**Wheeled companion robot for children: product brief**

**Who and why**
- Families with children of 4 to 10 want a robot friend that talks, looks round, waves and rolls after the child.
- We sell through specialist dealers, who also repair. They have hand tools and a bench.

**Goals**
- A friendly humanoid upper body on a wheeled base, with head and arms that move.
- Raises its hands above its shoulders; turns its head at least 50° to each side.
- Follows at 0.25 m/s or more.
- Each hand carries a 50 g toy hung on it. Gripping is not needed.

**Limits**
- At most 700 mm high, 350 mm deep, 550 mm wide with arms down, and 6.5 kg.
- 11.1 V, 15 W on average, 3 hours per charge.
- 1,000 robots a year.

**Use and abuse**
- Dry rooms, hard floors, edges up to 5 mm. Must stop at stairs, forwards and backwards.
- Will be picked up by both hands; nothing may break.
- After a light push at the head it must come back onto its wheels.
- Moving gaps that fingers can reach stay under 5 mm or over 12 mm (toy rule, ISO 8124-1).
- One press stops all motion.

**Must fit**
- Our charging dock: 19 V, 1.5 A, 38 kHz infrared beacon. It meets two contacts under the robot, 104 mm apart, 23 mm behind its front edge and 8 mm above the floor.

**Service**
- Battery changed without opening the body. A dealer can replace a complete arm without taking off the head.

**Cost and making**
- Works cost at most €650, for a shop price near €1,900.
- We are a plastics and light metalwork shop. Our spray booth can take four pieces per robot at most. Assembly is by hand at benches.

## Design

**What a child does to it**

Waving and rolling load the robot lightly; handling sets the sizes. I take 5.5 kg as design mass, so 54 N. Picked up by both hands, each arm carries 27 N, held about 35 mm beyond the wrist. I stay at 600 mm high, not the 700 allowed: on the same base, a push at a 700 mm crown would tip the robot with a seventh less force.

**Four wheels, with the driven pair in front**

Two driven 70 mm wheels stand in front, 164 mm apart, with two 40 mm castors behind. Driven wheels in the middle, with castors before and behind, would turn more neatly. But when the front castor climbs a 5 mm edge, a rigid base lifts the driven wheels off the floor. One rear castor would never rock, but the sideways tipping line would lie about 50 mm from the centre of mass, against 69 mm with two. Four rigid supports can still rock on an uneven floor. The weight lies far enough forward to keep both tyres down, but a castor then lifts; whether the rear carrier needs a pivot has to be settled before release.

The centre of mass is estimated at 64 mm behind the axle and 203 mm up. The castors trail to 187 mm behind the axle, so they carry 54 × 64/187 = 18 N and the tyres 36 N. At a 5 mm edge the castors need 18 × tan 41° = 16 N of pull. The tyres grip with 0.8 × 36 = 29 N, and the motors give 2 × 0.45 N m / 0.035 m = 26 N at rated torque. The tyres meet the edge first, and climb it with 36 N × 18 mm / 2 = 0.32 N m each. At 80 rpm the robot runs at 0.29 m/s.

A push of about 6 N at the crown from behind lifts the castors. Two rubber bumpers under the nose then land at about 7°, well before the robot is over its balance.

**Seeing the stairs in time**

Two cliff sensors look forward and down and meet the floor 67 mm ahead of the axle. Braking at 1.5 m/s² takes 0.29²/(2 × 1.5) = 28 mm, which leaves 39 mm for the electronics to respond. With the arms forward, tipping would start a little above 2 m/s². A third sensor looks down under the nose and three more guard the rear, where the robot backs at half speed.

**Which joints earn a motor**

The base turns on the spot, so a waist motor would add cost and little expression; the waist is fixed. The head pans ±60° and tilts ±15°. Each arm has shoulder pitch, shoulder roll and elbow. The wrist turns by hand against an O-ring, and the hands are fixed shapes. That makes eight bus servos in two sizes.

- Shoulder: an arm of about 0.33 kg, centred 130 mm out, and the 50 g toy at 255 mm ask 0.42 + 0.13 = 0.55 N m. The large servo is rated at 1.0 N m.
- Elbow: about 0.2 N m against the small servo's 0.35 N m.
- Head tilt: 0.5 kg, taken at 80 mm above the axis and leaning 15°, asks 0.10 N m of the same small servo. Pan works only against friction and inertia.

Each servo has a slip clutch with its encoder on the output, so a child can force a joint without stripping gears or losing its position.

**Arms that are also handles**

Hung from a hand at the end of a level arm, the robot puts 27 N × 0.287 m = 7.7 N m on the shoulder. In a servo's 6 mm shaft that is about 365 MPa, so the arm does not hang on the servo. A turned aluminium hub runs in a 6802 and a 6804 bearing 15.5 mm apart, which take about 500 N each, below the smaller one's static rating. The servo drives the hub through a pinned plate, an acetal slider and a slot. This coupling floats 0.7 mm, so errors in the bent bracket do not load the servo. The neck is driven the same way.

The shoulder yoke is 2 mm sheet. Beside the hub, each half of its web is twisted by 3.7 N m. Across the peg hole, 17.7 mm of metal remains: 3 × 3,700/(17.7 × 2²) = 157 MPa in shear. In shear, 5052 aluminium yields near 110 MPa, S355 steel near 205 MPa, so the yoke is steel. Elbow clevises, shoulder brackets and neck bracket are steel too; the torso frame, loaded mostly in its own plane, and the head's frame and yoke are aluminium.

**Guarding the joints against fingers**

A shield inside each sleeve shuts the shoulder's slot. The elbow is a 51 mm ball in a bowl with 0.6 mm of play, and small lips guard the notch where the clevis comes out. The neck's ball fills the helmet's opening.

Underneath, a rim cut straight through would leave 9 mm in front of each tyre, enough to catch a finger. A 2.5 mm lip brings this to 4.5 mm, and the rim stands 3 mm off the tyre's outer side. Bare castors would open and close gaps in their wells as they swing. So a cover bonded to each fork fills the well and turns with it, 1.5 mm clear all round, and the rim closes round the cover. At most 4.7 mm stays open beside the castor's wheel.

**Coloured shells for 1,000 a year**

Milled and painted ABS needs no moulds, but over thirty outer pieces would go through a booth that takes four. Shells are therefore injection-moulded in coloured ABS, with main walls of 2.2 to 3 mm and 0.7° of draft. Only the bottom rim, routed from ABS, and the two elbow clevises are painted. The castors' covers are routed from the rim's waste and stay plain. An 80 mm screw boss would grow from 6 to 8 mm at its root and sink the chest's face, so bought hexagon spacers reach from the frame to short bosses.

Skirt window and side lights are moulded polycarbonate; flat lenses and the sensor strip are laser-cut acrylic, the strip then bent to the base's curve. Sheet brackets, frames and the 3 mm chassis are laser-cut, and bent where needed. Hubs, housings, posts and motor brackets are turned 6061. Three small lead guides are printed in PA12. Servos, gearmotors, wheels, castors, bearings, sensors, speakers and the battery are bought.

**Power and leads**

The pack holds 11.1 V × 5 Ah = 55 Wh, or 3.7 hours at 15 W. Main switch and stop button both drop one relay, which feeds all ten drives. With every drive stalled they draw 18.6 A, under the 25 A fuse.

Leads pass through the hollow hubs, whose 10.2 mm bore lets an 8 × 4.5 mm plug through. Hard stops limit the twist, and each arm lead has 80 mm for a path of 50 mm at most. Ties keep the base's leads off the tyres.

**Building and opening it**

Drives, sensors, castors with their covers, battery bay and boards go onto the chassis, then four posts. The base cover is lowered over them and screwed from below; the waist band follows. The torso frame takes shoulders, neck and flanks, then come head and arms, the back and chest, and last the hatch and battery.

Six screws release chest and back. Four more free an arm with its flank and pitch drive, head in place. The battery has its own door underneath, and a rear hatch gives the fuses.

**Check against the brief**

- Size: met; 600 of 700 mm high, 289 of 350 deep, about 455 of 550 wide with arms down.
- Mass: estimated at 5.5 kg; to be weighed.
- Speed: met by calculation, 0.29 m/s against 0.25.
- Head and hands: met; ±60° against 50°, and wrists about 180 mm above the shoulders.
- 50 g per hand: met on torque, with 0.55 of 1.0 N m at the shoulder and 0.2 of 0.35 at the elbow; whether a loop stays on the smooth hands is to be tested.
- 11.1 V, 15 W, 3 hours: to be tested; 3.7 hours if the 15 W average holds.
- 5 mm edges: met by calculation, at a grip of 0.8.
- Stairs: to be tested. Backwards the margin is thinner until the castors have swung round: at a slanting edge the sensors lead a castor by only about 11 mm, and braking takes 7. A slower start backwards, or sensors farther out, must be worked out first.
- Lifting by the hands: bearings and yoke hold the still weight by calculation, the yoke at 157 of 205 MPa. The jerk of lifting and the notch at the peg hole must still be added to that sum, and the sheet made thicker if the total exceeds 205 MPa. The rest of the load path, above all the plastic stops and elbow shells, is to be tested.
- Push at the head: to be tested. About 6 N already lifts the castors; the buyer has yet to say how hard a light push is.
- Finger gaps: missed. In front of the tyres and round the castors they are under 5 mm by the drawing. But the chin comes to 9 mm from the collar with pan and tilt both at their ends, and a bending arm can close on the body. The chin's shape was kept for looks. Before release, a shorter chin and tighter arm stops must keep over 12 mm free in every pose. Two things have to be worked out: how the chin can end higher, since its lower edge also borders the neck's opening, and how far the shoulder's inner stop must move outward, so that the elbow keeps a useful bend within the 550 mm width. The model still has the old chin and arm stops.
- One-press stop: the relay cuts all motor power; how far the wheels then run on, and whether raised arms sink, is to be tested.
- Dock: met on the contacts' places, 104 mm apart, 23 behind the front edge and 8 above the floor, with two beacon receivers; docking and charging are to be tested.
- Service: met; battery door, and arm removal with the head on.
- Painted pieces: met, three of at most four.
- Yearly 1,000: the processes suit it.
- Cost: not costed. Unpainted shells, the fixed waist, fixed hands and two servo sizes serve it; 42 different mouldings are the main doubt. Moulds, parts and assembly have to be costed against the €650 before release.

design.py (build123d, millimetres) builds the pieces and their assembly, and ends with product, the parts list, where each made piece names the folder of its shop programs. Part 1 of 4:

FILE: design.py
import math
from functools import cache

from build123d import *


# ---- Skins. A row: height, half width, front, back, fullness (2 is an ellipse), how far it dips at the front, and the y of its widest line, on which its moulds part.
HEAD_SPLIT, TORSO_SPLIT = 12, 4


def parted(y, *rows):
    return tuple((*row, 0, y) for row in rows)


HEAD = parted(HEAD_SPLIT, (439, 20, -16, 22, 2.2), (445, 44, -43, 35, 2.4), (455, 64, -56, 53, 2.5), (473, 77, -64, 73, 2.35), (498, 81, -69, 86, 2.25), (522, 82, -70, 87, 2.25),
              (548, 78, -65, 83, 2.25), (573, 68, -52, 71, 2.25), (590, 51, -34, 52, 2.25), (598, 29, -16, 35, 2.1), (600, 3, 9, 15, 2))  # the nape stays 12 off the collar
TORSO = ((258, 67, -67, 55, 2.6, 0, -6), (286, 80, -76, 60, 2.5, 0, -8), (318, 88, -82, 65, 2.2, 0, -8), (348, 97, -84, 70, 2.05, 0, -6), (372, 101, -81, 74, 2.1, 0, 0), (396, 102, -76, 74, 2.2, 10, TORSO_SPLIT),
         (412, 97, -69, 68, 2.3, 18, TORSO_SPLIT), (421, 80, -62, 61, 2.3, 21, TORSO_SPLIT), (426, 60, -56, 54, 2.2, 20, TORSO_SPLIT), (428, 40, -42, 40, 2.1, 13, TORSO_SPLIT), (430, 12, -8, 16, 2, 0, TORSO_SPLIT))
COLLAR = tuple((*row, TORSO_SPLIT) for row in ((390, 74, -69, 68, 2.3, 0), *[(423, 69, -64, 62, 2.3, 22)] * 2, (426.6, 57, -54.5, 53, 2.2, 20.5), (425, 48, -46, 47, 2.1, 16), (421, 40, -37.5, 42, 2, 8),
                                               (420, 33.5, -30, 37, 2, 4), (422, 28.3, -24.5, 32.3, 2, 1), (427, 25.2, -21.2, 29.2, 2, 0)))
# A row that stands twice is a crease: the base's shoulder and its bevel, the edge of its ledge, and the foot of the apron.
BASE_SHOULDER, BASE_BEVEL, BASE_LEDGE, APRON_FOOT = (85, 141, -121.3, 158, 2.8, 25), (88, 138, -118.6, 155, 2.8, 25.5), (155, 100, -110, 110, 2.05, 63), (160, 93, -95.5, 103, 2, 63)
LOWER = ((14, 152.4, -124, 161.8, 2.7, 0), (42, 150.6, -122.5, 160, 2.7, 2), BASE_SHOULDER, BASE_SHOULDER, BASE_BEVEL, BASE_BEVEL, (120, 121, -114.8, 134.5, 2.4, 43), BASE_LEDGE, BASE_LEDGE, APRON_FOOT, APRON_FOOT,
         (194, 87, -85, 88, 2.05, 42), (226, 77, -69, 69, 2.2, 17), (249, 67, -60, 56, 2.3, 5), (276, 64, -58, 51, 2.4, 0))
# One skin runs from the elbow's ball, through its waist and the sleeve, to the shoulder's ball.
ARM = parted(0, *[(z, half, -deep, deep, full) for z, half, deep, full in (
    (-135, 5, 5, 2), (-133, 11, 11, 2), (-130, 15.8, 15.8, 2), (-125, 20.6, 20.6, 2), (-118, 24.2, 24.2, 2), (-110, 25.5, 25.5, 2), (-102, 24.2, 24.2, 2), (-94, 21, 21, 2), (-87, 20.5, 21, 2), (-76, 24, 25, 2.05),
    (-62, 27, 28, 2.1), (-36, 28.5, 29, 2.5), (-20, 27.5, 29, 2.7), (0, 28.5, 30, 3), (11, 26.5, 29.5, 2.9), (19, 21.5, 27, 2.6), (24, 15.5, 22.5, 2.5), (27, 9.5, 16, 2.4), (28.5, 3, 6, 2))])
FOREARM = parted(0, (-110, 31, -30, 30, 2.3), (-107, 34.5, -33.5, 33.5, 2.3), (-99, 36.4, -35.4, 35.4, 2.3), (-76, 37, -36, 36, 2.3), (-25, 33.5, -34.5, 34.5, 2.3), (30, 32, -33, 33, 2.3))
FIST = parted(0, (-59, 16, -12, 6, 2.8), (-56, 22.5, -19, 12, 3), (-48, 26.5, -25, 18, 3.2), (-33, 28, -26, 21, 3.2), (-16, 26.5, -22, 21, 3), (-8, 24, -19, 19, 2.7), (-1.8, 18, -15, 15, 2.2))
FLAT_HAND = parted(0, (-57, 24, -13, 4, 3.4), (-54, 29, -19, 8, 3.6), (-46, 31, -22.5, 10, 3.6), (-32, 30.5, -22.5, 10.5, 3.6), (-17, 29, -21, 11, 3.3), (-1.8, 26, -20, 12, 2.6))
WALL, BASE_WALL, ARM_WALL, RIB = 2.5, 3, 2.2, 1.4
DRAFT, PIN_DRAFT = 0.7, 0.55  # degrees: on bosses, ribs and edges, and in bores
SLOPE = math.tan(math.radians(DRAFT))
SEAM, GLUE = 0.3, 0.2  # head, torso, arms and hands are moulded as front and rear, with a seam down each side
LAP, LAP_WALL, LINING = 4, 1.4, 2  # where one shell laps another: width and wall; the wall that lies under an inlay or a shell
FAR = 400
FRONT, BACK, FLIP, HALF_TURN = Rot(90, 0, 0), Rot(-90, 0, 0), Rot(180, 0, 0), Rot(0, 0, 180)

SHOULDER_X, SHOULDER_Z, UPPER_LENGTH, FORE_LENGTH = 131, 381, 110, 110
NECK_Y, TILT_Z = TORSO_SPLIT, 465
AXLE_Y, WHEEL_D, TRACK = -65, 70, 164  # the driven wheels are the front supports, as far forward as the base allows, and carry over half the weight
POSE = {1: (28, 39, 25), -1: (24, 49, 51)}  # shoulder pitch, shoulder roll, elbow
PITCH_RANGE, ROLL_RANGE, ELBOW_RANGE, WRIST_RANGE, PAN_RANGE, TILT_RANGE = (-45, 150), (15, 80), (0, 80), (-90, 90), (-60, 60), (-15, 15)
OVERRUN, ARM_OVERRUN = 5, 3  # the hard stops lie so far beyond the range: pitch and pan, roll and elbow

# ---- Screw holes: clearance, counterbore and pilot for the 2.9 and 2.2 tapping screws; metric clearance holes
TAP_CLEAR, TAP_HEAD, TAP_PILOT = 3.3, 6.3, 2.3
FINE_CLEAR, FINE_HEAD, FINE_PILOT = 2.5, 4.5, 1.8
BOSS_D, FINE_BOSS_D, WELL_D, FINE_WELL_D, BOSS_FLOOR = 6, 4.6, 9.5, 7.5, 3
CLEAR = {2: 2.4, 2.5: 2.9, 3: 3.4, 4: 4.5, 6: 6.6}
SHEET, CLINCH_D = 2, 4.2  # brackets: thickness and inside bend radius, and the hole for an M3 clinch nut or standoff
SPACER_FLATS, SPACER_STUD, SPACER_THREAD = 5.5, (2.9, 8), 8  # hexagon spacers reach from the frames to short bosses in the deep shells

# ---- Bus servos: width, length before and behind the shaft, thickness, horn, its hole circle and thread, and the case's M2 holes
LARGE = dict(width=25, nose=10, tail=35, thick=30, horn=20, circle=14, thread=3, holes=((-10, -18), (10, -18), (-10, -31), (10, -31)))
SMALL = dict(width=20, nose=9.5, tail=24.5, thick=22, horn=16, circle=12, thread=2, holes=((-7.5, -22), (7.5, -22), (-7.5, -15), (7.5, -15)))
HORN_HIGH, BUSH_D, IDLER_D, IDLER_LONG = 3.5, 7, 4, 6

# ---- Head
EAR_Z, EAR_SIZE, EAR_X, EAR_LEAN, EAR_THICK, EAR_EDGE = 499, (22, 29), 83, 8, 9, 2
EAR_FLARE = ((-1, 0.6), (1.5, 0), (5, -4), (14, -13))  # the shell swells up to each ear: so much wider than it, at that height
EAR_ROOM = ((-1.5, -1), (11.5, -14))
FACE_TOP, FACE_SIDE, FACE_JAW, FACE_THICK, BRIDGE_Z = 523, -14, ((-14, 473), (-39, 460), (-50, 437)), 2, (514, 520)
EYE_AT, EYE_TURN, EYE_SIZE, EYE_RIM, EYE_DEEP, EYE_CONE = (34.5, -63, 515.5), 21, (16.5, 20), 1.8, 8, 25
EYE_CHAMFER, BRIDGE_BEVEL = ((-0.8, -1.4), (6.5, 2.5)), (-71, 130, 2.5)  # the face's bevel runs on under the bridge: its foot, radius in plan, and height
BROW_AT, BROW_LEAN, BROW_SIZE, BROW_DISH = (0, -52.5, 572), 36, (18, 9), (8, 2)  # the dish round the slot: width and depth
PANE = 1  # eye lenses and the forehead's window
CAMERA_Y, CAMERA_HOLES = -33, ((-9.5, 564), (9.5, 564))
HEAD_PLATE_Y, HEAD_SCREWS, HEAD_SPACER = 22, tuple((x, z) for z in (560, 474) for x in (-52, 52)), 40
NECK_D, NECK_FOOT, BALL_R, BALL_TOP, NECK_PLAY, NECK_SWING = 50, COLLAR[-1][0] + 0.4, 36, 455, 1.5, 7.2
CHIN_FULL, NAPE_FULL = 2.3, 1.8  # fullness of the neck's opening before and behind the seam

# ---- Torso
TORSO_FOOT, CHEST_BEVEL = 264, 2
CHEST_EDGE = ((44, 250), (44, 300), (46, 342), (55, 368), (70, 383), (87, 391), (94, 401), (95, 440))
COLLAR_PLAN = (55, -58, 55, 2.3, 0, TORSO_SPLIT)
SHOULDER_PAD = ((48, 102.5, 0), (59, 99.5, 1), (86, 78, 12))  # from its face inward: diameter, x, and how far its middle lies under the axis
BADGE_AT, BADGE_LEAN, BADGE_D = (0, -81, 371), 9, 30
LAMP_AT, LAMP_D, LAMP_DISH = (0, -84, 346), 9, 13
SONAR_AT, SONAR_TURN, SONAR_LEAN, SONAR_SLANT = (60, -66, 329), 34, -5, 5
SONAR_RECESS, SONAR_FLOOR, SONAR_D, SONAR_PITCH, SONAR_SCREWS, SONAR_SEAT = (50, 22), 2.5, 13, 25, 47, 9.5
FRAME_Y, FLOOR_OPENING = 30, ((-48, 48), (-41, 35))
CHEST_SPACERS = {(s * x, z): long for x, z, long in ((32, 279, 80), (34, 348, 80), (50, 403, 60)) for s in (-1, 1)}
CHEST_SCREWS = tuple(CHEST_SPACERS)
FLANK_SCREWS, LUG_SIZE = ((58, 292), (66, 335)), (9, 5)
SPEAKER_AT, SPEAKER_D, SPEAKER_Y, SPEAKER_EARS = (19, 314), 28, 53, 36

# ---- Waist, skirt and base
WAIST_EDGE = ((0, 225), (18, 228), (36, 236), (52, 245), (66, 250), (90, 252))
PANEL_HALF, PANEL_RISE = 33.5, 7
WINDOW_Z, WINDOW_SIZE, WINDOW_SENSOR = 138, (35, 17.5), (0, -71, 130)  # the sensor's place
SWITCH_AT, STOP_X, ROCKER_X = (0, 74, 194), -17, 18
HATCH, HATCH_CORNER, HATCH_SCREWS, HATCH_SEAT_Y = ((68, 168), (56, 222)), 12, ((-46, 200), (46, 200)), 54  # half width and height of its foot and top
SIDE_LIGHT_AT, SIDE_LIGHT_LEAN, SIDE_LIGHT_D, SIDE_LIGHT_SUNK, SIDE_LIGHT_FLARE = (147.2, 18.7, 55), 11, 50, (0.6, 5), 16  # a dished amber lens, sunk so far at its edge and middle
COVER_SCREWS, COVER_SPACER = tuple((s * x, y) for x, y in ((113, -38), (110, 86)) for s in (-1, 1)), 60
RIM_Z, RIM_PLAN = (10, 20), (151.5, -127, 162, 2.7)
STRIP_HIGH, STRIP_THICK, STRIP_END_R, STRIP_Y = 24, 3, 15, -122.8
STRIP_RUN = (12, (260, 11), 4, (100, 35), 17)  # from the middle: straights, and bends as radius and angle

# ---- Arms
CAP_R, CAP_EDGE_R, CAP_INSIDE, CAP_HALF, CAP_ARC = 25.7, 24.5, 23.4, 14.4, (0, 182)  # the shield under the sleeve's slot
GUARD_PLAY = 0.4  # what the shoulder's shield and the elbow's lips keep clear at the hard stops
CAP_NECK, CAP_PLAY, ROLL_SERVO_TURN = 25, 0.5, 18  # the servo lies turned outward
STOP_FINGER, STOP_WALL, ROLL_STOP, ELBOW_STOP = 5, 3, (16, 16.5), (14, 14.3)  # a fork's stop finger: width; its reach, and the radius of the blocks that it meets
CRADLE_DEEP, LEAD_IN, ROLL_RIBS, ELBOW_RIBS = 6, 0.6, (-31, -18), (5, 22)  # notched ribs hold the arm's servos
ARM_LEAD_D, LEAD_GRIP = 1.5, 1.3  # the arm's lead, and the gaps that grip it
YOKE_WEB, YOKE_WIDE, HUB_D, HUB_CIRCLE = 19, 20, 22, 17
ARM_SCREWS, ARM_TOP_SCREW, SPIGOT_TOP = ((-11, -58), (11, -58)), (-14, -37), -48
SLEEVE_END = ((-40, -58), (0, -80), (40, -50))
ELBOW_R, ELBOW_NECK_R, ELBOW_PLAY = 25.5, 21.2, 0.6
MOUTH, MOUTH_RIM = ((-40, -42), (0, 5), (40, 22)), (8, 7.5, 8.5)  # the mouth's arc from inside to outside, and the pink rim's height there
MOUTH_FOOT, MOUTH_EDGE = -32.5, 1.2  # the rim ends square at this height; the radius of its edge
# The clevis leaves the elbow's ball square to the mouth, so that its notch stays inside the forearm
CLEVIS_TURN, CLEVIS_WEB, CLEVIS_WIDE, CLEVIS_EYE, CLEVIS_SCREWS, BOWL_FLOOR, BOWL_WALL = 40, 25, 11, 9, 12, 2.5, 1.6
CLEVIS_TAPER = (11.2, 15)  # its legs narrow between these depths
NOTCH_LIP = (12, 0.7, 15)  # a pointed lip at each end of the notch keeps the gap to the forearm under 5: half its width, its length there, and the slope of its edges
CUFF_Z, CAP_LUGS, CUFF_LUGS = -82, ((5, -35), (21, -31)), ((-22, -74), (22, -74))
PEG_D, PEG_LONG, PEG_ROOT, CUFF_BORE, RING_LEAD_IN = 10, 16, 14, 10.2, (2, 20)  # the lead-in for the O-ring: length and angle, ISO 3601-2
WRIST_PIN = (12.5, 4)  # the hand's stop: radius of its path, and diameter
GROOVE = (1.7, 1.2)  # between the fingers: radius and depth
# Each hand: its skin, the half axes of its flange, the fingers' pitch and where they begin, and the thumb's place and depth
HANDS = {1: (FLAT_HAND, (32, 30), 14.5, -17, (-18, -34, 24)), -1: (FIST, (21, 19), 13, -31, (-16, -33, 24))}


def even(rows, count):
    """Rows at even steps, on curves that pass through the given ones and never overshoot them."""
    steps = [math.hypot(b[0] - a[0], max(abs(v - u) for u, v in zip(a[1:4], b[1:4]))) for a, b in zip(rows, rows[1:])]
    rates = [[(v - u) / h for u, v in zip(a, b)] for a, b, h in zip(rows, rows[1:], steps)]
    slopes = [rates[0], *([2 * p * q / (p + q) if p * q > 0 else 0 for p, q in zip(a, b)] for a, b in zip(rates, rates[1:])), rates[-1]]
    for i in range(count):
        s, k = i * sum(steps) / (count - 1), 0
        while k < len(steps) - 1 and s > steps[k]:
            s, k = s - steps[k], k + 1
        t, h = s / steps[k], steps[k]
        yield [(1 + 2 * t) * (1 - t) ** 2 * a + t * (1 - t) ** 2 * h * p + t * t * (3 - 2 * t) * b + t * t * (t - 1) * h * q for a, b, p, q in zip(rows[k], rows[k + 1], slopes[k], slopes[k + 1])]


RING, SIDE_POINTS = 24, (6, 18)


def ring(z, half, front, back, full, dip=0, widest=None):
    """Points round one row, from the middle of the back. A full row leans in from its widest line, for draft."""
    mid, lean = ((front + back) / 2, 0) if widest is None else (widest, SLOPE)
    for k in range(RING):
        s, c = math.sin(2 * math.pi * k / RING), math.cos(2 * math.pi * k / RING)
        r = (abs(s) ** full + abs(c) ** full) ** (-1 / full)
        y = (back - mid if c > 0 else mid - front) * r * c
        yield Vector((lean * abs(y) - half) * r * s, mid + y, z - dip * max(-c, 0) ** 1.6)


def hoop(points, halves=False):
    if not halves:
        return Wire([Edge.make_spline(points, periodic=True, parameters=list(range(RING + 1)))])
    a, b = SIDE_POINTS
    edges = []
    for side, way in ((points[a:b + 1], 1), (points[b:] + points[:a + 1], -1)):
        step = way * abs(side[1].Y - side[0].Y)
        edges.append(Edge.make_spline(side, [Vector(SLOPE, -1) * step, Vector(SLOPE, 1) * step], parameters=list(range(len(side))), scale=False))
    return Wire(edges)


@cache
def skin(rows, depth=0):
    """The solid through the rows, smooth between its creases, or the one that lies an even depth under it."""
    halves, ends = len(rows[0]) > 6, [0, *[k for k in range(1, len(rows)) if rows[k] == rows[k - 1]], len(rows)]
    grids = [[list(ring(*row)) for row in even(rows[a:b], 2 * (b - a) + 2 if b - a > 2 else 2)] for a, b in zip(ends, ends[1:])]

    def normal(grid, i, k):
        along = Vector(0, k - RING / 2) if halves and k in SIDE_POINTS else grid[i][(k + 1) % RING] - grid[i][k - 1]
        return along.cross(grid[min(i + 1, len(grid) - 1)][k] - grid[max(i - 1, 0)][k]).normalized()

    normals = [[[normal(grid, i, k) for k in range(RING)] for i in range(len(grid))] for grid in grids]
    for below, above in zip(normals, normals[1:]):
        below[-1] = above[0] = [(a + b) / (1 + a.dot(b)) for a, b in zip(below[-1], above[0])]
    runs = [[[p - n * depth for p, n in zip(*row)] for row in zip(*run)] for run in zip(grids, normals)]
    for i, z in ((0, rows[0][0] + depth), (-1, rows[-1][0] - depth)):
        runs[i][i] = [Vector(p.X, p.Y, z) for p in runs[i][i]]
    hoops = [[hoop(points, halves) for points in run] for run in runs]
    if len(hoops) == 1:
        return Solid.make_loft(hoops[0])
    return Solid(Shell([Face(hoops[0][0]), *[face for run in hoops for face in Shell.make_loft(run).faces()], Face(hoops[-1][-1])]))


def block(x=(-FAR, FAR), y=(-FAR, FAR), z=(-FAR, 2 * FAR)):
    return Solid.make_box(x[1] - x[0], y[1] - y[0], z[1] - z[0], Plane((x[0], y[0], z[0])))


def beyond(at, normal):
    """All that lies on one side of a plane."""
    return Plane(at, z_dir=normal) * block((-2 * FAR, 2 * FAR), (-2 * FAR, 2 * FAR), (0, 2 * FAR))


def rod(d, start, end, on=Plane.XY):
    return Solid.make_cylinder(d / 2, end - start, on.offset(start))


def cone(d, start, end, on=Plane.XY, angle=DRAFT):
    """A rod of diameter d at its start, which widens toward its end, or narrows if the angle is negative."""
    plane, long = on.offset(start), abs(end - start)
    return Solid.make_cone(d / 2, d / 2 + long * math.tan(math.radians(angle)), long, plane if end > start else plane.reverse())


def across(y):
    """The plane at that y, seen from the front: sketches are in x and z, and extrude toward the front."""
    return Plane.XZ.offset(-y)


def facing(at, turn=0, lean=0, slant=0):
    """A plane on the skin whose normal looks to the front, turned toward +x and leant upward."""
    return Plane(Pos(at) * Rot(0, 0, turn) * Rot(90 - lean, 0, 0) * Rot(0, 0, -slant))


def flared(plane, outline, *levels):
    """The solid through outline(wider) at each level: so much wider, at that height over the plane."""
    return Solid.make_loft([plane.offset(height) * outline(wider) for wider, height in levels], ruled=True)


def drafted(plane, outline, start, end, wider=0, angle=DRAFT):
    """A prism that widens from its start, or narrows if the angle is negative."""
    return flared(plane, outline, (wider, start), (wider + abs(end - start) * math.tan(math.radians(angle)), end))


def rounded(shape, toward, radius):
    """With a fillet round the end that lies that way."""
    solid = shape.solid()
    return solid.fillet(radius, solid.faces().sort_by(Axis((0, 0, 0), toward))[-1].edges())


def oval(size):
    return lambda wider: Wire.make_ellipse(size[0] + wider, size[1] + wider)


def oblong(wide, high, corner=None):
    """A rectangle with round corners, or a slot."""
    def outline(wider):
        with BuildSketch(mode=Mode.PRIVATE) as s:
            if corner:
                RectangleRounded(wide + 2 * wider, high + 2 * wider, corner + wider)
            else:
                SlotOverall(max(wide, high) + 2 * wider, min(wide, high) + 2 * wider, rotation=90 * (high > wide))
        return s.wire()
    return outline


def half_of(way, split=0, gap=SEAM):
    """All before (way 1) or behind (-1) a seam."""
    return block(y=sorted((split - way * gap / 2, -way * FAR)))


def posts(places, y, way, d, long=100):
    return [cone(d, 0, way * long, facing((x, y, z))) for x, z in places]


def bosses(places, y, way, d=BOSS_D):
    """Screw bosses from the plane y toward the front (way 1) or the back (-1); the skin trims them."""
    add(posts(places, y, way, d))


def bores(places, y, d, depth):
    with BuildSketch(across(y)) as s:
        with Locations(*places):
            Circle(d / 2)
    extrude(s.sketch, amount=depth, mode=Mode.SUBTRACT)


def pilot(plane, room, d=TAP_PILOT):
    """A boss's hole, cored down to the wall, or 10 diameters deep."""
    reach = max(plane.to_local_coords(at).Z for at, _ in room.find_intersection_points(Axis(plane.origin, plane.z_dir)))
    add(cone(d + 0.1, 0, min(round(reach - 1), 10 * d), plane, -PIN_DRAFT), mode=Mode.SUBTRACT)


def pilots(places, y, room, d=TAP_PILOT):
    for x, z in places:
        pilot(facing((x, y, z)), room, d)


def screw_wells(places, y, clear=TAP_CLEAR, head=TAP_HEAD, floor=BOSS_FLOOR):
    """Through holes and deep counterbores for screws that come from behind."""
    bores(places, y, clear, -floor)
    add(posts(places, y + floor, -1, head), mode=Mode.SUBTRACT)


def sector(inner, outer, half, toward=0):
    """Part of a ring, so many degrees to each side of a direction."""
    with BuildSketch() as s:
        with BuildLine():
            CenterArc((0, 0), (inner + outer) / 2, toward - half, 2 * half)
        trace(line_width=outer - inner)
    return s.sketch


def mirrored(part):
    with BuildPart() as p:
        add(part)
        mirror(about=Plane.YZ, mode=Mode.REPLACE)
    return p.part


# ---------------------------------------------------------------- Head shells
EYES = [facing((s * EYE_AT[0], *EYE_AT[1:]), s * EYE_TURN) for s in (1, -1)]
EARS = [facing((s * EAR_X, HEAD_SPLIT, EAR_Z), s * 90, -EAR_LEAN) for s in (1, -1)]
BROW = facing(BROW_AT, 0, BROW_LEAN)
TILT = Pos(0, NECK_Y, TILT_Z)
BROW_SEAT, BROW_SLOT = BROW_DISH[1] + PANE, oblong(*BROW_SIZE[::-1])


def face_zone(grow):
    with BuildPart() as p:
        with BuildSketch(Plane.YZ):
            with BuildLine():
                Polyline(FACE_JAW[2], (FACE_JAW[2][0], 420), (-110, 420), (-110, FACE_TOP + 48 * SLOPE), (FACE_SIDE, FACE_TOP - 48 * SLOPE), FACE_JAW[0])
                ThreePointArc(*FACE_JAW)
            make_face()
            offset(amount=grow, kind=Kind.INTERSECTION)
        extrude(amount=120, both=True)
        add(block((-EYE_AT[0], EYE_AT[0]), z=(BRIDGE_Z[1] + grow, 540)), mode=Mode.SUBTRACT)
    return p.part


def eye_cone(plane, wider, top=3, deep=12):
    """Steeper than the eye is turned, so that its socket draws to the front."""
    return drafted(plane, oval(EYE_SIZE), top, -deep, wider + top * math.tan(math.radians(EYE_CONE)), -EYE_CONE)


def eye_sockets():
    for plane in EYES:
        add(eye_cone(plane, GLUE), mode=Mode.SUBTRACT)
        add(flared(plane, oval(EYE_SIZE), *EYE_CHAMFER), mode=Mode.SUBTRACT)


@cache
def head_body(depth=0, flare=EAR_FLARE):
    return skin(HEAD, depth) + [flared(plane, oval(EAR_SIZE), *flare) for plane in EARS]


def head_openings(full):
    """For the ears, and for the neck's ball and column at both ends of the tilt."""
    half, reach = NECK_D / 2 + NECK_PLAY, NECK_D / 2 + NECK_PLAY + NECK_SWING
    add([drafted(plane, oval(EAR_SIZE), 3, -12, GLUE, -DRAFT) for plane in EARS], mode=Mode.SUBTRACT)
    add(Solid.make_loft([hoop(list(ring(z, half + wider, NECK_Y - reach, NECK_Y + reach, full, 0, HEAD_SPLIT)), True) for z, wider in ((436, -1), (456, 15))]), mode=Mode.SUBTRACT)


def brow_way(wider):
    """The camera's view, straight ahead through the window's seat."""
    return drafted(facing(BROW.offset(-BROW_SEAT).origin), oblong(BROW_SIZE[1] - 2, 12.5), -12, 8, wider - 0.3, 3.5)


def make_helmet_front():
    """Helmet and chin, with a recess between them for the face."""
    with BuildPart() as p:
        add(head_body())
        add(face_zone(SEAM) - skin(HEAD, FACE_THICK + GLUE), mode=Mode.SUBTRACT)
        with BuildPart(mode=Mode.SUBTRACT):
            add(head_body(WALL, EAR_ROOM))
            add(face_zone(SEAM + LINING) - skin(HEAD, FACE_THICK + GLUE + LINING), mode=Mode.SUBTRACT)
            add(flared(BROW, BROW_SLOT, (2, -BROW_SEAT - 1.8), (12, 0)), mode=Mode.SUBTRACT)
            add(posts(HEAD_SCREWS, HEAD_PLATE_Y - HEAD_SPACER, 1, BOSS_D) + posts(CAMERA_HOLES, CAMERA_Y - 1.2, 1, FINE_BOSS_D), mode=Mode.SUBTRACT)
        add(half_of(1, HEAD_SPLIT), mode=Mode.INTERSECT)
        pilots(HEAD_SCREWS, HEAD_PLATE_Y - HEAD_SPACER, skin(HEAD, FACE_THICK + GLUE + LINING))
        pilots(CAMERA_HOLES, CAMERA_Y - 1.2, skin(HEAD, WALL), FINE_PILOT)
        head_openings(CHIN_FULL)
        eye_sockets()
        add(flared(BROW, BROW_SLOT, (-1, -BROW_DISH[1]), (BROW_DISH[0] + 1, 0.5)), mode=Mode.SUBTRACT)
        add(drafted(BROW, BROW_SLOT, -BROW_SEAT, 0, GLUE, BROW_LEAN + 2), mode=Mode.SUBTRACT)
        add(brow_way(0), mode=Mode.SUBTRACT)
    return p.part


def make_helmet_rear():
    y = HEAD_PLATE_Y + SHEET
    with BuildPart() as p:
        add(head_body())
        add(head_body(WALL, EAR_ROOM) - posts(HEAD_SCREWS, y, -1, WELL_D), mode=Mode.SUBTRACT)
        add(half_of(-1, HEAD_SPLIT), mode=Mode.INTERSECT)
        screw_wells(HEAD_SCREWS, y, CLEAR[3])
        head_openings(NAPE_FULL)
    return p.part


def make_face_panel():
    foot, radius, high = BRIDGE_BEVEL
    low = BRIDGE_Z[0] - high
    with BuildPart() as p:
        add(head_body() & face_zone(0))
        add(skin(HEAD, FACE_THICK), mode=Mode.SUBTRACT)
        add(block((-EYE_AT[0], EYE_AT[0]), z=(low, BRIDGE_Z[0])) - Solid.make_cone(radius, radius - 0.8 * high, high, Plane((0, foot + radius, low))), mode=Mode.SUBTRACT)
        add(block((-EYE_AT[0] - 1, EYE_AT[0] + 1), z=(BRIDGE_Z[0] - GLUE, 540)), mode=Mode.SUBTRACT)
        eye_sockets()
    return p.part


def make_eye_bridge():
    with BuildPart() as p:
        add(skin(HEAD) & block((-26, 26), (-100, 0), BRIDGE_Z))
        add(skin(HEAD, FACE_THICK), mode=Mode.SUBTRACT)
        for plane in EYES:
            add(drafted(facing(plane.origin), oval(EYE_SIZE), 15, -5, -0.8), mode=Mode.SUBTRACT)
    return p.part


EYE_LENS, EYE_SEAT, EYE_SCREWS, EYE_LUG = [r - EYE_RIM for r in EYE_SIZE], PANE + 0.3, ((0, -12), (0, 12)), 5.7


def make_eye_rim():
    """Open at the back, where its light is screwed on."""
    with BuildPart() as p:
        add(eye_cone(Plane.XY, 0, 0, EYE_DEEP))
        lugs = [drafted(Plane((0, y + math.copysign(3, y), 0)), oblong(FINE_BOSS_D, FINE_BOSS_D + 6), EYE_LUG - EYE_DEEP, -12) for _, y in EYE_SCREWS]
        add(eye_cone(Plane.XY, -LINING, 0.5, 10) - lugs, mode=Mode.SUBTRACT)
        with BuildSketch():
            Ellipse(*[r + GLUE for r in EYE_LENS])
        extrude(amount=-EYE_SEAT, mode=Mode.SUBTRACT)
        holes(Plane.XY, EYE_SCREWS, FINE_PILOT)
    return p.part


def make_eye_lens():
    with BuildPart() as p:
        with BuildSketch():
            Ellipse(*EYE_LENS)
        extrude(amount=PANE)
    return p.part


def make_brow_window():
    with BuildPart() as p:
        with BuildSketch():
            SlotOverall(*BROW_SIZE, rotation=90)
        extrude(amount=PANE)
    return p.part


MIC_D, MIC_HIGH = 9.7, 4.5


def make_ear():
    with BuildPart() as p:
        add(drafted(Plane.XY, oval(EAR_SIZE), 0, -EAR_THICK, angle=-DRAFT))
        fillet(p.edges().group_by(Axis.Z)[-1], EAR_EDGE)
        with BuildSketch():
            Ellipse(*[r - 5 for r in EAR_SIZE])
        extrude(amount=-2, mode=Mode.SUBTRACT)
        floor = MIC_HIGH - EAR_THICK  # hollow back round the microphone's seat
        add(drafted(Plane.XY, oval(EAR_SIZE), floor, -EAR_THICK, -WALL) - cone(MIC_D + 4, floor, -EAR_THICK, angle=-DRAFT), mode=Mode.SUBTRACT)
        add(cone(MIC_D + 1.5 * GLUE, floor, -EAR_THICK), mode=Mode.SUBTRACT)
        holes(Plane.XY, [(0, 0), *circle_of(6.4, 6, 0)], 2)
    return p.part


# ---------------------------------------------------------------- Torso shells
BADGE, LAMP = facing(BADGE_AT, 0, BADGE_LEAN), facing(LAMP_AT)
SONARS = [facing((s * SONAR_AT[0], *SONAR_AT[1:]), s * SONAR_TURN, SONAR_LEAN, s * SONAR_SLANT) for s in (1, -1)]
SONAR_SLOT = oblong(*SONAR_RECESS[::-1])
SPEAKERS = [(s * SPEAKER_AT[0], SPEAKER_AT[1]) for s in (1, -1)]
SPEAKER_SCREWS = [(x, z + dz * SPEAKER_EARS / 2) for x, z in SPEAKERS for dz in (-1, 1)]


def chest_zone(grow):
    """The white middle of the torso, between the two flanks; it narrows toward the split, for draft."""
    with BuildPart() as p:
        for y in (-100, 0, 100):
            wider = grow + (abs(y) - 70) * SLOPE
            edge = [(x + wider, z - wider * (340 < z < 400)) for x, z in CHEST_EDGE]
            with BuildSketch(across(TORSO_SPLIT + y)):
                with BuildLine():
                    Spline(*edge)
                    Spline(*[(-x, z) for x, z in edge])
                    for x, z in (edge[0], edge[-1]):
                        Line((x, z), (-x, z))
                make_face()
        loft(ruled=True)
    return p.part


def collar_zone(grow):
    half, front, back, *rest = COLLAR_PLAN
    return Solid.make_loft([hoop(list(ring(z, half + wider, front - wider, back + wider, *rest)), True) for z, wider in ((394, grow - 20 * SLOPE), (434, grow + 20 * SLOPE))])


def over_floor(pull, height):
    """All above a face of the torso's floor, which rises along the pull."""
    return beyond(Vector(pull) * FLOOR_OPENING[1][1] + (0, 0, TORSO_FOOT + height), Vector(0, 0, 1) - Vector(pull) * SLOPE)


def torso_wall(pull, outside, room):
    """The hollow torso with its floor, which is open round the spine."""
    add(outside & over_floor(pull, 0))
    add(room & over_floor(pull, WALL), mode=Mode.SUBTRACT)
    add(block(*FLOOR_OPENING, (250, TORSO_FOOT + 6)), mode=Mode.SUBTRACT)


def torso_half(way, stock):
    """Chest (1) or back (-1), with the stock that stands inside it."""
    torso_wall((0, -way, 0), skin(TORSO), skin(TORSO, WALL) - stock)
    add(half_of(way, TORSO_SPLIT) & chest_zone(0), mode=Mode.INTERSECT)
    add(collar_zone(SEAM) - stock, mode=Mode.SUBTRACT)


def chest_bevel(depth=0):
    """What the bevel takes off the chest's lower edge."""
    _, half, front, back, *rest = TORSO[0]
    levels = ((-1, 1 - CHEST_BEVEL - depth), (4, 8.5 - CHEST_BEVEL - depth))
    return block(z=(TORSO_FOOT - 0.5, TORSO_FOOT + 3.5)) - Solid.make_loft([hoop(list(ring(TORSO_FOOT + z, half + out, front - out, back + out, *rest)), True) for z, out in levels])


def make_chest():
    stock = [boss for place, long in CHEST_SPACERS.items() for boss in posts([place], FRAME_Y - long, 1, BOSS_D)]
    with BuildPart() as p:
        torso_half(1, [*stock, cone(BADGE_D + 3, -2.5 - LINING, 0, BADGE, 30), cone(LAMP_D + 2, -4.2, 0, LAMP, 30), cone(LAMP_D - 0.6, -11, 0, LAMP)])
        add(chest_bevel(), mode=Mode.SUBTRACT)
        for place, long in CHEST_SPACERS.items():
            pilots([place], FRAME_Y - long, skin(TORSO, WALL))
        add(cone(BADGE_D + GLUE, -2.5, 5, BADGE, BADGE_LEAN + 1), mode=Mode.SUBTRACT)
        add(rod(LAMP_D + 2 * GLUE, -2.5, 5, LAMP), mode=Mode.SUBTRACT)
        add(cone(5 + GLUE, -2, -12, LAMP), mode=Mode.SUBTRACT)
        add(Solid.make_cone(LAMP_D / 2, LAMP_DISH / 2 + 1, 1.8, LAMP.offset(-1.3)), mode=Mode.SUBTRACT)
    return p.part


def make_back():
    rings = [a - cone(SPEAKER_D - 3, 1, -40, facing((x, SPEAKER_Y, z)), -DRAFT) for a, (x, z) in zip(posts(SPEAKERS, SPEAKER_Y, -1, SPEAKER_D, 30), SPEAKERS)]
    with BuildPart() as p:
        torso_half(-1, posts(CHEST_SCREWS, FRAME_Y + SHEET, -1, WELL_D) + posts(SPEAKER_SCREWS, SPEAKER_Y, -1, FINE_BOSS_D, 30) + rings)
        screw_wells(CHEST_SCREWS, FRAME_Y + SHEET, CLEAR[3])
        bores(SPEAKER_SCREWS, SPEAKER_Y, FINE_PILOT, -6)
        with BuildSketch(across(SPEAKER_Y)):  # grilles
            with Locations(*SPEAKERS):
                for z, long in ((-8, 12), (-4, 19), (0, 21), (4, 19), (8, 12)):
                    with Locations((0, z)):
                        SlotOverall(long, 2)
        extrude(amount=-30, mode=Mode.SUBTRACT)
    return p.part


def padded_torso(depth):
    """The torso with the round pad that the left arm meets."""
    with BuildPart() as p:
        for d, x, drop in SHOULDER_PAD:
            with BuildSketch(Plane((x - depth, 0, SHOULDER_Z - drop), x_dir=(0, 0, 1), z_dir=(1, 0, 0))):
                Circle(d / 2 - 0.8 * depth)
        loft()
        add(skin(TORSO, depth))
    return p.part


@cache
def make_flank_left():
    deep, high = LUG_SIZE
    lugs = [drafted(Plane((x, FRAME_Y - deep / 2, z), (0, 1, 0), (1, 0, 0)), oblong(deep, high, 0.6), -4, 50, -7 * SLOPE) for x, z in FLANK_SCREWS]
    with BuildPart() as p:
        torso_wall((1, 0, 0), padded_torso(0), padded_torso(WALL) - lugs)
        add(block(x=(10, 200)) - chest_zone(SEAM), mode=Mode.INTERSECT)
        for d, end in ((HUB_D + 1.5, 120), (HOUSING_D + 1.5, SHOULDER_PAD[0][1] - 1.5)):  # for the hub, and from inside for its housing
            add(rod(d, 85, end, Plane((0, 0, SHOULDER_Z), z_dir=(1, 0, 0))), mode=Mode.SUBTRACT)
        bores(FLANK_SCREWS, FRAME_Y + 1, FINE_PILOT, deep + 2)
        add(posts(FLANK_SCREWS, FRAME_Y + 1, -1, TAP_HEAD), mode=Mode.SUBTRACT)  # for the driver
        add(drafted(SONARS[0], SONAR_SLOT, -8, 5, angle=0), mode=Mode.SUBTRACT)
    return p.part


def make_flank_right():
    return mirrored(make_flank_left())


SONAR_FLANGE = (2.5, 7)  # width, and depth of its back under the skin


@cache
def make_sonar_plate_left():
    """The floor of the recess, drawn about its middle on the skin. Its flange is bonded to the flank's inside."""
    (wide, back), screws = SONAR_FLANGE, [(0, s * SONAR_SCREWS / 2) for s in (-1, 1)]
    with BuildPart() as p:
        add(drafted(Plane.XY, SONAR_SLOT, -back, 2, wide, -DRAFT) & Location(SONARS[0]).inverse() * skin(TORSO, WALL + GLUE))
        add(drafted(Plane.XY, SONAR_SLOT, -back, -SONAR_FLOOR, -GLUE + 0.05, -DRAFT))
        add(drafted(Plane.XY, SONAR_SLOT, -SONAR_FLOOR - LINING, -back - 1, -LINING), mode=Mode.SUBTRACT)
        add([cone(FINE_BOSS_D, -SONAR_SEAT, -SONAR_FLOOR - 1.8, Plane((x, y, 0))) & (Location(SONARS[0]).inverse() * skin(TORSO, WALL + 0.6) + drafted(Plane.XY, SONAR_SLOT, -back, 0, -1)) for x, y in screws])
        holes(Plane.XY, [(0, s * SONAR_PITCH / 2) for s in (-1, 1)], SONAR_D)
        holes(Plane.XY, [(-4, 0)], 4)
        holes(Plane.XY.offset(-SONAR_SEAT), screws, FINE_PILOT, 5.5)
    return p.part


def make_sonar_plate_right():
    return mirrored(make_sonar_plate_left())


NECK_SEAT_Z, NECK_CIRCLE, NECK_FLANGE, NECK_FLATS, NECK_HOUSING_LONG = 394, 44, 4, 42, 16  # the neck bearings' housing
NECK_SCREWS = [(x * NECK_CIRCLE / 2 / math.sqrt(2), NECK_Y + y * NECK_CIRCLE / 2 / math.sqrt(2)) for x, y in ((1, 1), (-1, 1), (1, -1), (-1, -1))]
TUBE_D, PAN_LUG, PAN_LUG_Z = 30, (15.4, 17.8, 15), 424.5  # the neck's tube, and the sleeve's stop: inner and outer radius, half its angle, its lower end


def make_collar():
    """A dish that sweeps up into the neck. Its hub stands on the bearings' housing, and chest and back close round its edge."""
    neck, seat, top = Plane((0, NECK_Y, 0)), NECK_SEAT_Z + NECK_HOUSING_LONG, COLLAR[-1][0]
    with BuildPart() as p:
        add(skin(COLLAR) & collar_zone(0))
        with BuildPart(mode=Mode.SUBTRACT):
            add(skin(COLLAR, WALL))
            add(cone(HOUSING_D + 3.2, seat - 5, top, neck) - cone(HOUSING_D + 0.35, seat - 6, top + 1, neck, -DRAFT), mode=Mode.SUBTRACT)
            for turn in (5, 90, 175):
                add(drafted(Plane(Location(neck) * Rot(0, 0, turn) * Pos(HOUSING_D / 2 - 0.7, 0)), oblong(3.2, RIB, 0.4), seat, top), mode=Mode.SUBTRACT)
        with BuildSketch(neck.offset(top - WALL - 0.01)):
            Circle(TUBE_D / 2 + 0.6)
            add(sector(10, PAN_LUG[1] + 0.5, PAN_RANGE[1] + OVERRUN + PAN_LUG[2], -90))
        extrude(amount=5, mode=Mode.SUBTRACT)
    return p.part


def disc(d, thick):
    with BuildPart() as p:
        with BuildSketch():
            Circle(d / 2)
        extrude(amount=thick)
    return p.part


def make_badge():
    return disc(BADGE_D, 2)


def make_lamp_lens():
    return disc(LAMP_D, 3)


# ---------------------------------------------------------------- Waist, skirt and base shells
WINDOW, SWITCHES = facing((0, WINDOW_SENSOR[1], WINDOW_Z)), facing(SWITCH_AT, 180)
SIDE_LIGHTS = [facing((s * SIDE_LIGHT_AT[0], *SIDE_LIGHT_AT[1:]), s * 90, SIDE_LIGHT_LEAN) for s in (1, -1)]
BAND_SCREWS, BAND_TOP, BAND_OPENING, IR_EARS, IR_LENSES = ((-40, -6), (40, -6)), TORSO_FOOT - 0.4, (80, 68), 37, 18
BAND_GATE = (0, 32, 0)  # a pad for the mould's gate
IR_HOLES = [(-IR_EARS / 2, 0), (IR_EARS / 2, 0)]


def waist_zone(rise, top=290):
    """All above the skirt's V-shaped top edge."""
    edge = [(-x, z + rise) for x, z in WAIST_EDGE[:0:-1]] + [(x, z + rise) for x, z in WAIST_EDGE]
    with BuildPart() as p:
        with BuildSketch(Plane.XZ):
            with BuildLine():
                Spline(*edge)
                Polyline(edge[0], (edge[0][0], top), (edge[-1][0], top), edge[-1])
            make_face()
        extrude(amount=150, both=True)
    return p.part


def waist_panel_zone(grow):
    return waist_zone(PANEL_RISE - grow) & drafted(Plane((0, -60, 0)), oblong(2 * PANEL_HALF, 80, 2), 220, 280, grow - 25 * SLOPE)


def make_waist_band():
    """Laps the skirt's top, and is screwed under the torso frame."""
    seats = [Plane((x, y, 0)) for x, y in BAND_SCREWS]
    with BuildPart() as p:
        add(skin(LOWER) & waist_zone(SEAM, BAND_TOP))
        add(rounded(skin(LOWER, BASE_WALL) & block(z=(200, BAND_TOP - WALL)), (0, 0, 1), WALL / 2), mode=Mode.SUBTRACT)
        add(skin(LOWER, LAP_WALL) - waist_zone(LAP + SEAM), mode=Mode.SUBTRACT)
        add(waist_panel_zone(0.6) - skin(LOWER, LAP_WALL + GLUE), mode=Mode.SUBTRACT)
        with BuildSketch(Plane.XY.offset(BAND_TOP)):
            with Locations((0, TRUNK_Y)):
                RectangleRounded(*BAND_OPENING, 8)
            with Locations(*BAND_SCREWS):
                Circle(5, mode=Mode.SUBTRACT)
        extrude(amount=-WALL, mode=Mode.SUBTRACT)
        add([*[cone(BOSS_D, TORSO_FOOT - 8, TORSO_FOOT, seat) for seat in seats], rod(5, BAND_TOP - 1, TORSO_FOOT, Plane(BAND_GATE))])
        add([rod(TAP_PILOT, 250, 270, seat) for seat in seats], mode=Mode.SUBTRACT)
    return p.part


def make_waist_panel():
    with BuildPart() as p:
        add(skin(LOWER) & (waist_panel_zone(0) & block(z=(200, BAND_TOP))))
        add(skin(LOWER, LAP_WALL), mode=Mode.SUBTRACT)
    return p.part


def hatch_outline(grow):
    with BuildSketch(mode=Mode.PRIVATE) as s:
        Polygon(*HATCH, *[(-x, z) for x, z in HATCH[::-1]], align=None)
        offset(amount=grow, kind=Kind.INTERSECTION)
        fillet(s.vertices(), HATCH_CORNER + grow)
    return s.wire()


def hatch_zone(grow):
    return drafted(Plane.XZ, hatch_outline, -30, -220, grow - 40 * SLOPE)


def window_outline(grow):
    with BuildSketch(mode=Mode.PRIVATE) as s:
        with Locations((0, WINDOW_SIZE[0] / 2 - WINDOW_SIZE[1])):
            Circle(WINDOW_SIZE[0] / 2 + grow)
        with Locations((0, grow)):
            Rectangle(90, 60, align=(Align.CENTER, Align.MIN), mode=Mode.SUBTRACT)
        fillet(s.vertices().group_by(Axis.Y)[-1], 2.5 + min(grow, 0))
    return s.face()


def window_prism(grow):
    return Solid.extrude(WINDOW * window_outline(grow), (0, -100, 0))


SWITCH_RECESS, SWITCH_WALL, STOP_D, ROCKER_SIZE = oblong(64, 31), 2, 16, (19, 12.7)


def make_service_hatch():
    """Carries the stop button and the main switch. With it off, a hand reaches the fuses and plugs of the deck."""
    with BuildPart() as p:
        add(skin(LOWER) & hatch_zone(0))
        add(skin(LOWER, LAP_WALL) - hatch_zone(-LAP - SEAM), mode=Mode.SUBTRACT)
        add(skin(LOWER, WALL) - [*posts(HATCH_SCREWS, HATCH_SEAT_Y, -1, FINE_WELL_D), drafted(SWITCHES, SWITCH_RECESS, -SWITCH_WALL, 40, SWITCH_WALL)], mode=Mode.SUBTRACT)
        screw_wells(HATCH_SCREWS, HATCH_SEAT_Y, FINE_CLEAR, FINE_HEAD)
        add(rounded(drafted(SWITCHES, SWITCH_RECESS, 0, 40), (0, -1, 0), 1), mode=Mode.SUBTRACT)
        with BuildSketch(SWITCHES):
            with Locations((STOP_X, 0)):
                Circle(STOP_D / 2 + 0.2)
            with Locations((ROCKER_X, 0)):
                Rectangle(ROCKER_SIZE[0] + 0.2, ROCKER_SIZE[1] + 0.2)
        extrude(amount=-SWITCH_WALL, mode=Mode.SUBTRACT)
    return p.part


WINDOW_FLANGE, WINDOW_PANE = (48, 26, 5), (24, 9)


def make_skirt_window():
    """Bonded in from inside by its flange, on which the distance sensor stands."""
    _, y, z = WINDOW_SENSOR
    screws, inside = [(x, z) for x, _ in IR_HOLES], skin(LOWER, BASE_WALL + GLUE + LINING)
    with BuildPart() as p:
        add(drafted(facing(WINDOW_SENSOR), oblong(*WINDOW_FLANGE), -1, 40) & skin(LOWER, SEAM))
        add(block((-40, 40), (-105, y), (z - 30, z + 30)) - window_prism(-GLUE) - skin(LOWER, BASE_WALL + GLUE), mode=Mode.SUBTRACT)
        add(inside - posts(screws, y, 1, BOSS_D), mode=Mode.SUBTRACT)
        add(drafted(facing((0, y, z + 1)), oblong(*WINDOW_PANE), 40, 0) & skin(LOWER, WALL), mode=Mode.SUBTRACT)
        pilots(screws, y, inside)
    return p.part


SIDE_FLANGE, SIDE_LAMP_SEAT = (2.5, 5), 14.7  # the lens's flange: width and depth; the depth of its lamp's seat


def side_dish(depth):
    """The ball that shapes the lens's face, or lies so far under it."""
    (edge, middle), r = SIDE_LIGHT_SUNK, SIDE_LIGHT_D / 2 - 2
    radius = (r * r + (middle - edge) ** 2) / (2 * (middle - edge))
    return Pos(0, 0, radius - middle) * Solid.make_sphere(radius + depth, angle2=0)


def make_side_light():
    """Drawn about its middle on the skin, and bonded in from inside."""
    wide, back = SIDE_FLANGE
    with BuildPart() as p:
        add(rod(SIDE_LIGHT_D + 2 * wide, -back, 0) & Location(SIDE_LIGHTS[0]).inverse() * skin(LOWER, BASE_WALL + GLUE))
        add(cone(SIDE_LIGHT_D - 1.4, -back, -SIDE_LIGHT_SUNK[0], angle=-DRAFT))
        add(cone(SIDE_LIGHT_D - 5, -back, -SIDE_LIGHT_SUNK[0] - LINING, angle=-DRAFT), mode=Mode.SUBTRACT)
        add(side_dish(LINING) & rod(SIDE_LIGHT_D - 3, -20, -SIDE_LIGHT_SUNK[0] - 1))
        add(cone(8, -SIDE_LAMP_SEAT, -SIDE_LIGHT_SUNK[1] - 1))
        add(side_dish(0), mode=Mode.SUBTRACT)
        add(cone(5 + GLUE, -SIDE_LIGHT_SUNK[1] - 1.7, -SIDE_LAMP_SEAT), mode=Mode.SUBTRACT)
    return p.part

def strip_band(inner, outer, grow=0, lean=0):
    """A band along the strip's run, from inner to outer of its outside face, with rounded upper corners. Both faces may lean in toward the top."""
    with BuildPart() as p:
        at = Location((0, STRIP_Y, RIM_Z[1] - grow))
        for step in STRIP_RUN:
            with BuildSketch(Plane(at * Plane.YZ.location)) as s:
                Polygon((inner, 0), (inner - lean, STRIP_HIGH + 2 * grow), (lean - outer, STRIP_HIGH + 2 * grow), (-outer, 0), align=None)
            if isinstance(step, tuple):
                revolve(s.sketch, Axis((at * Pos(0, step[0])).position, (0, 0, 1)), step[1])
                at = at * Pos(0, step[0]) * Rot(0, 0, step[1]) * Pos(0, -step[0])
            else:
                step += grow * (step == STRIP_RUN[-1])
                extrude(s.sketch, amount=step)
                at = at * Pos(step, 0)
        fillet(p.edges().sort_by_distance((at * Pos(0, (inner - outer) / 2, STRIP_HIGH + 2 * grow)).position)[0], STRIP_END_R + grow)
        mirror(about=Plane.YZ)
    return p.part


def on_strip(along):
    """The foot of the strip's outside, so far from its middle, with y pointing inward."""
    at, way, left = Location((0, STRIP_Y, RIM_Z[1])), math.copysign(1, along), abs(along)
    for step in STRIP_RUN:
        radius, long = (step[0], step[0] * math.radians(step[1])) if isinstance(step, tuple) else (0, step)
        run = min(long, left)
        at = at * (Pos(0, radius) * Rot(0, 0, way * math.degrees(run / radius)) * Pos(0, -radius) if radius else Pos(way * run, 0))
        left -= run
    return at


def make_sensor_strip():
    return strip_band(STRIP_THICK, 0)


def make_base_cover():
    """Base and skirt are one moulding."""
    deep, wide = LUG_SIZE
    seats = [Plane((x, y, RIM_Z[1] + COVER_SPACER)) for x, y in COVER_SCREWS]
    lugs = [drafted(Plane((x, HATCH_SEAT_Y - deep / 2, z)), oblong(wide, deep, 0.6), -4, 60, -6 * SLOPE) for x, z in HATCH_SCREWS]
    with BuildPart() as p:
        add(skin(LOWER) & block(z=(RIM_Z[1], 270)))
        add(block((-4, 4), (RIM_PLAN[2] - 2, RIM_PLAN[2]), (RIM_Z[1], RIM_Z[1] + BASE_WALL)))  # a pad for the mould's gate
        add(skin(LOWER, BASE_WALL) - [*lugs, *[cone(BOSS_D, 0, 50, seat) for seat in seats]], mode=Mode.SUBTRACT)
        add(waist_zone(LAP), mode=Mode.SUBTRACT)
        add(hatch_zone(-LAP) - skin(LOWER, BASE_WALL + GLUE), mode=Mode.SUBTRACT)
        for zone in (waist_zone(0), hatch_zone(SEAM)):
            add(zone - skin(LOWER, LAP_WALL + GLUE), mode=Mode.SUBTRACT)
        add([strip_band(9, 4, GLUE), window_prism(0)], mode=Mode.SUBTRACT)
        add([cone(SIDE_LIGHT_D - 2, -5, 5, plane, SIDE_LIGHT_FLARE) for plane in SIDE_LIGHTS], mode=Mode.SUBTRACT)
        for seat in seats:
            pilot(seat, skin(LOWER, BASE_WALL))
        bores(HATCH_SCREWS, HATCH_SEAT_Y + 1, FINE_PILOT, deep + 2)
    return p.part


# ---------------------------------------------------------------- Arm shells: drawn for the left arm, hanging, with the shoulder's or elbow's axis along y
def fan(angles, half_wide, long=60):
    """What a bar sweeps as it turns between two angles, counted from straight down toward the body."""
    ways = [Vector(-math.sin(math.radians(a)), -math.cos(math.radians(a))) for a in (angles[0], sum(angles) / 2, angles[1])]
    first, last = Vector(-ways[0].Y, ways[0].X) * half_wide, Vector(ways[2].Y, -ways[2].X) * half_wide
    return Wire.make_polygon([last, last + ways[2] * long, ways[1] * 1.5 * long, first + ways[0] * long, first])


def to_stops(limits, turn):
    return (turn + limits[0] - ARM_OVERRUN, turn + limits[1] + ARM_OVERRUN)


NECK_SWEEP, CLEVIS_SWEEP = to_stops(ROLL_RANGE, 90), to_stops(ELBOW_RANGE, -CLEVIS_TURN)
AT_ELBOW, SERVO_TURN = Pos(0, 0, -UPPER_LENGTH), Rot(0, -ROLL_SERVO_TURN, 0)


def stop_blocks(servo, way, eye, radius, sweep):
    """Two blocks round a fork's leg. Just past each limit, the leg's edge and the finger opposite land on them together, as a couple."""
    with BuildPart() as p:
        with BuildSketch(across(-way * (fork_half(servo) - 0.5))):
            Circle(radius)
            Circle(radius - STOP_WALL, mode=Mode.SUBTRACT)
            add([Face(fan(sweep, eye + 0.02)), Face(fan([a + 180 for a in sweep], STOP_FINGER / 2 + 0.02))], mode=Mode.SUBTRACT)
        extrude(amount=way * 14)
    tips = Plane((0, -way * (fork_half(servo) - 0.5), 0), z_dir=(0, way, 0))
    return Part([one.draft(one.faces().filter_by(lambda f: abs(f.normal_at().Y) < 0.1), tips, DRAFT) for one in p.solids()])


def rib(z, way, start, x=(-60, 60)):
    """A rib across a shell at height z, whose edge stands so far from the split."""
    root = RIB / 2 + 40 * SLOPE
    corners = [(x[0], -way * y, z + dz) for y, dz in ((start, -RIB / 2), (start + 40, -root), (start + 40, root), (start, RIB / 2))]
    return Solid.extrude(Face(Wire.make_polygon(corners)), (x[1] - x[0], 0, 0))


def cradle(servo, way, z):
    """A notched rib: its floor clamps the servo's face, and its cheeks take the torque off the screws. Beside the horn it has no floor."""
    side, face = servo["width"] / 2, servo["thick"] / 2
    mouth = face - CRADLE_DEEP
    cheek = [(side + 2 * LEAD_IN, mouth - LEAD_IN), (side + CRADLE_DEEP * SLOPE, mouth + LEAD_IN), (side, face)]
    if abs(z) < servo["nose"]:
        cheek[-1] = (side - 20 * SLOPE, face + 20)
    notch = Wire.make_polygon([(s * x, -way * y, z - 3) for s in (1, -1) for x, y in cheek[::s]])
    return rib(z, way, mouth) - Solid.extrude(Face(notch), (0, 0, 6))


CAP_PEGS, CAP_PEG_D, CAP_PEG_HOLE = 26, 2, 2.3


def roll_servo_room(play):
    """All from the roll servo's inner side outward, with the arm down on its stop."""
    return Rot(0, ARM_OVERRUN - ROLL_RANGE[0], 0) * SERVO_TURN * block((-LARGE["width"] / 2 - play, FAR), z=(-FAR, 0))


def make_shoulder_cap():
    """The pink neck round the hub, with a shield that shuts the sleeve's slot from inside. It is pegged and bonded to the yoke."""
    web, inward = YOKE_WEB + SHEET, Plane((0, 0, 0), (0, 1, 0), (-1, 0, 0))
    with BuildPart() as p:
        with BuildSketch(Plane(Rot(0, CAP_ARC[0], 0) * Plane.YZ.location)):
            with BuildLine():
                edge = CAP_HALF + 0.3
                Spline((-edge, -CAP_EDGE_R), (0, -CAP_R), (edge, -CAP_EDGE_R))
                Polyline((-edge, -CAP_EDGE_R), (-edge, -5), (edge, -5), (edge, -CAP_EDGE_R))
            make_face()
        revolve(axis=Axis.Y, revolution_arc=CAP_ARC[1] - CAP_ARC[0])
        add(drafted(inward, oblong(2 * CAP_HALF, 70, 2), 30, -5, -0.2), mode=Mode.INTERSECT)
        add(cone(CAP_NECK, web, SHOULDER_X - SHOULDER_PAD[0][1] - CAP_PLAY, inward, -DRAFT))
        add(rod(2 * CAP_INSIDE, -20, 20, Plane.XZ) & block((-web, 40)), mode=Mode.SUBTRACT)
        add(roll_servo_room(GUARD_PLAY), mode=Mode.SUBTRACT)
        add(cone(HUB_D + 0.2, 30, YOKE_WEB, inward), mode=Mode.SUBTRACT)
        for s in (-1, 1):
            add(cone(CAP_PEG_D, web, YOKE_WEB + 0.2, inward.shift_origin((0, s * CAP_PEGS / 2, 0)), -8))
    return p.part


def under(arc, drops=(0, 0, 0), fall=2 * SLOPE):
    """All below an arc across the arm, lowered by so much at its inner end, middle and outer end. It falls away from the split, for draft."""
    arc = [(x, z - drop) for (x, z), drop in zip(arc, drops)]
    with BuildPart() as p:
        with BuildSketch(Plane.XZ):
            with BuildLine():
                ThreePointArc(*arc)
                Polyline(arc[0], (arc[0][0], -150), (arc[2][0], -150), arc[2])
            make_face()
        extrude(amount=50, dir=(0, -1, -fall))
        mirror(about=Plane.XZ)
    return p.part


def neck_slot():
    """What the cap's neck sweeps in the sleeve."""
    r = CAP_NECK / 2 + CAP_PLAY
    with BuildPart() as p:
        with BuildSketch(Plane.XZ):
            add(Face(fan(NECK_SWEEP, 0.3)))
        extrude(amount=r, both=True)
        add([Rot(0, turn, 0) * drafted(Plane.XY, oblong(2 * r, 2 * r, r - 0.5), 0, -50, angle=0) for turn in NECK_SWEEP])
    return p.part


WEB = 1.6  # what the arm's screws clamp to each side of the split
ROLL_HOLES = [tuple(Vector(hole).rotate(Axis.Z, ROLL_SERVO_TURN))[:2] for hole in LARGE["holes"][1:]]  # the cap's shield passes the fourth
ELBOW_HOLES = [(x, -z - UPPER_LENGTH) for x, z in SMALL["holes"][:2]]


def screw_posts(places, y, way):
    """Bosses in a front shell, or the stock for wells in a rear one, so far from the split."""
    return posts(places, -way * y, way, BOSS_D if way > 0 else WELL_D, 50)


def screw_holes(places, y, way, rows):
    if way > 0:
        pilots(places, -y, skin(rows, ARM_WALL))
    else:
        screw_wells(places, y)


def servo_posts(places, servo, way):
    return posts(places, servo["thick"] / 2, -1, FINE_WELL_D, 30) if way < 0 else []


def servo_wells(places, servo, way):
    if way < 0:
        screw_wells(places, servo["thick"] / 2, CLEAR[2], FINE_HEAD, 2)


@cache
def upper_arm_half(way):
    """Front (1) or rear (-1) of the sleeve. Its second rib also grips the lead."""
    grip = rib(ROLL_RIBS[1], way, LEAD_GRIP / 2, (0, 60)) & beyond((LARGE["width"] / 2, -way * LARGE["thick"] / 2, 0), (1, -way * SLOPE, 0))
    with BuildPart() as p:
        add(skin(ARM))
        with BuildPart(mode=Mode.SUBTRACT):
            add(skin(ARM, ARM_WALL))
            add([SERVO_TURN * cradle(LARGE, way, ROLL_RIBS[0]), SERVO_TURN * grip, stop_blocks(LARGE, way, YOKE_WIDE / 2, ROLL_STOP[1], NECK_SWEEP)], mode=Mode.SUBTRACT)
            add(screw_posts(ARM_SCREWS, WEB, way) + screw_posts([ARM_TOP_SCREW], 0, way) + servo_posts(ROLL_HOLES, LARGE, way), mode=Mode.SUBTRACT)
        add(half_of(way) - under(SLEEVE_END), mode=Mode.INTERSECT)
        add(neck_slot(), mode=Mode.SUBTRACT)
        screw_holes(ARM_SCREWS, WEB, way, ARM)
        screw_holes([ARM_TOP_SCREW], 0, way, ARM)
        servo_wells(ROLL_HOLES, LARGE, way)
    return p.part


def make_upper_arm_front_left():
    return upper_arm_half(1)


def make_upper_arm_rear_left():
    return upper_arm_half(-1)


def spigot_cup(way):
    """The bore of the cups that the sleeve's bosses stand in."""
    return (BOSS_D if way > 0 else WELL_D) + 0.5


NOTCH_ROOF = SMALL["thick"] / 2 + HORN_HIGH + SHEET + 0.5


def notch_outline(wider):
    return fan(CLEVIS_SWEEP, CLEVIS_WIDE / 2 + 0.5 + wider)


def clevis_notch(way):
    """What the clevis sweeps in the elbow's ball. At each end a lip reaches over its web, between its nuts."""
    (half, long, slope), below = NOTCH_LIP, -2 * way
    leg = drafted(Plane.XZ, notch_outline, way * NOTCH_ROOF, way * half)
    web = drafted(Plane.XZ, notch_outline, below, way * half) - cone(2 * (CLEVIS_WEB - GUARD_PLAY), below, way * half, Plane.XZ, -DRAFT)
    nuts = drafted(Plane.XZ, notch_outline, way * half, below, -long, -slope)
    return leg + [web, nuts]
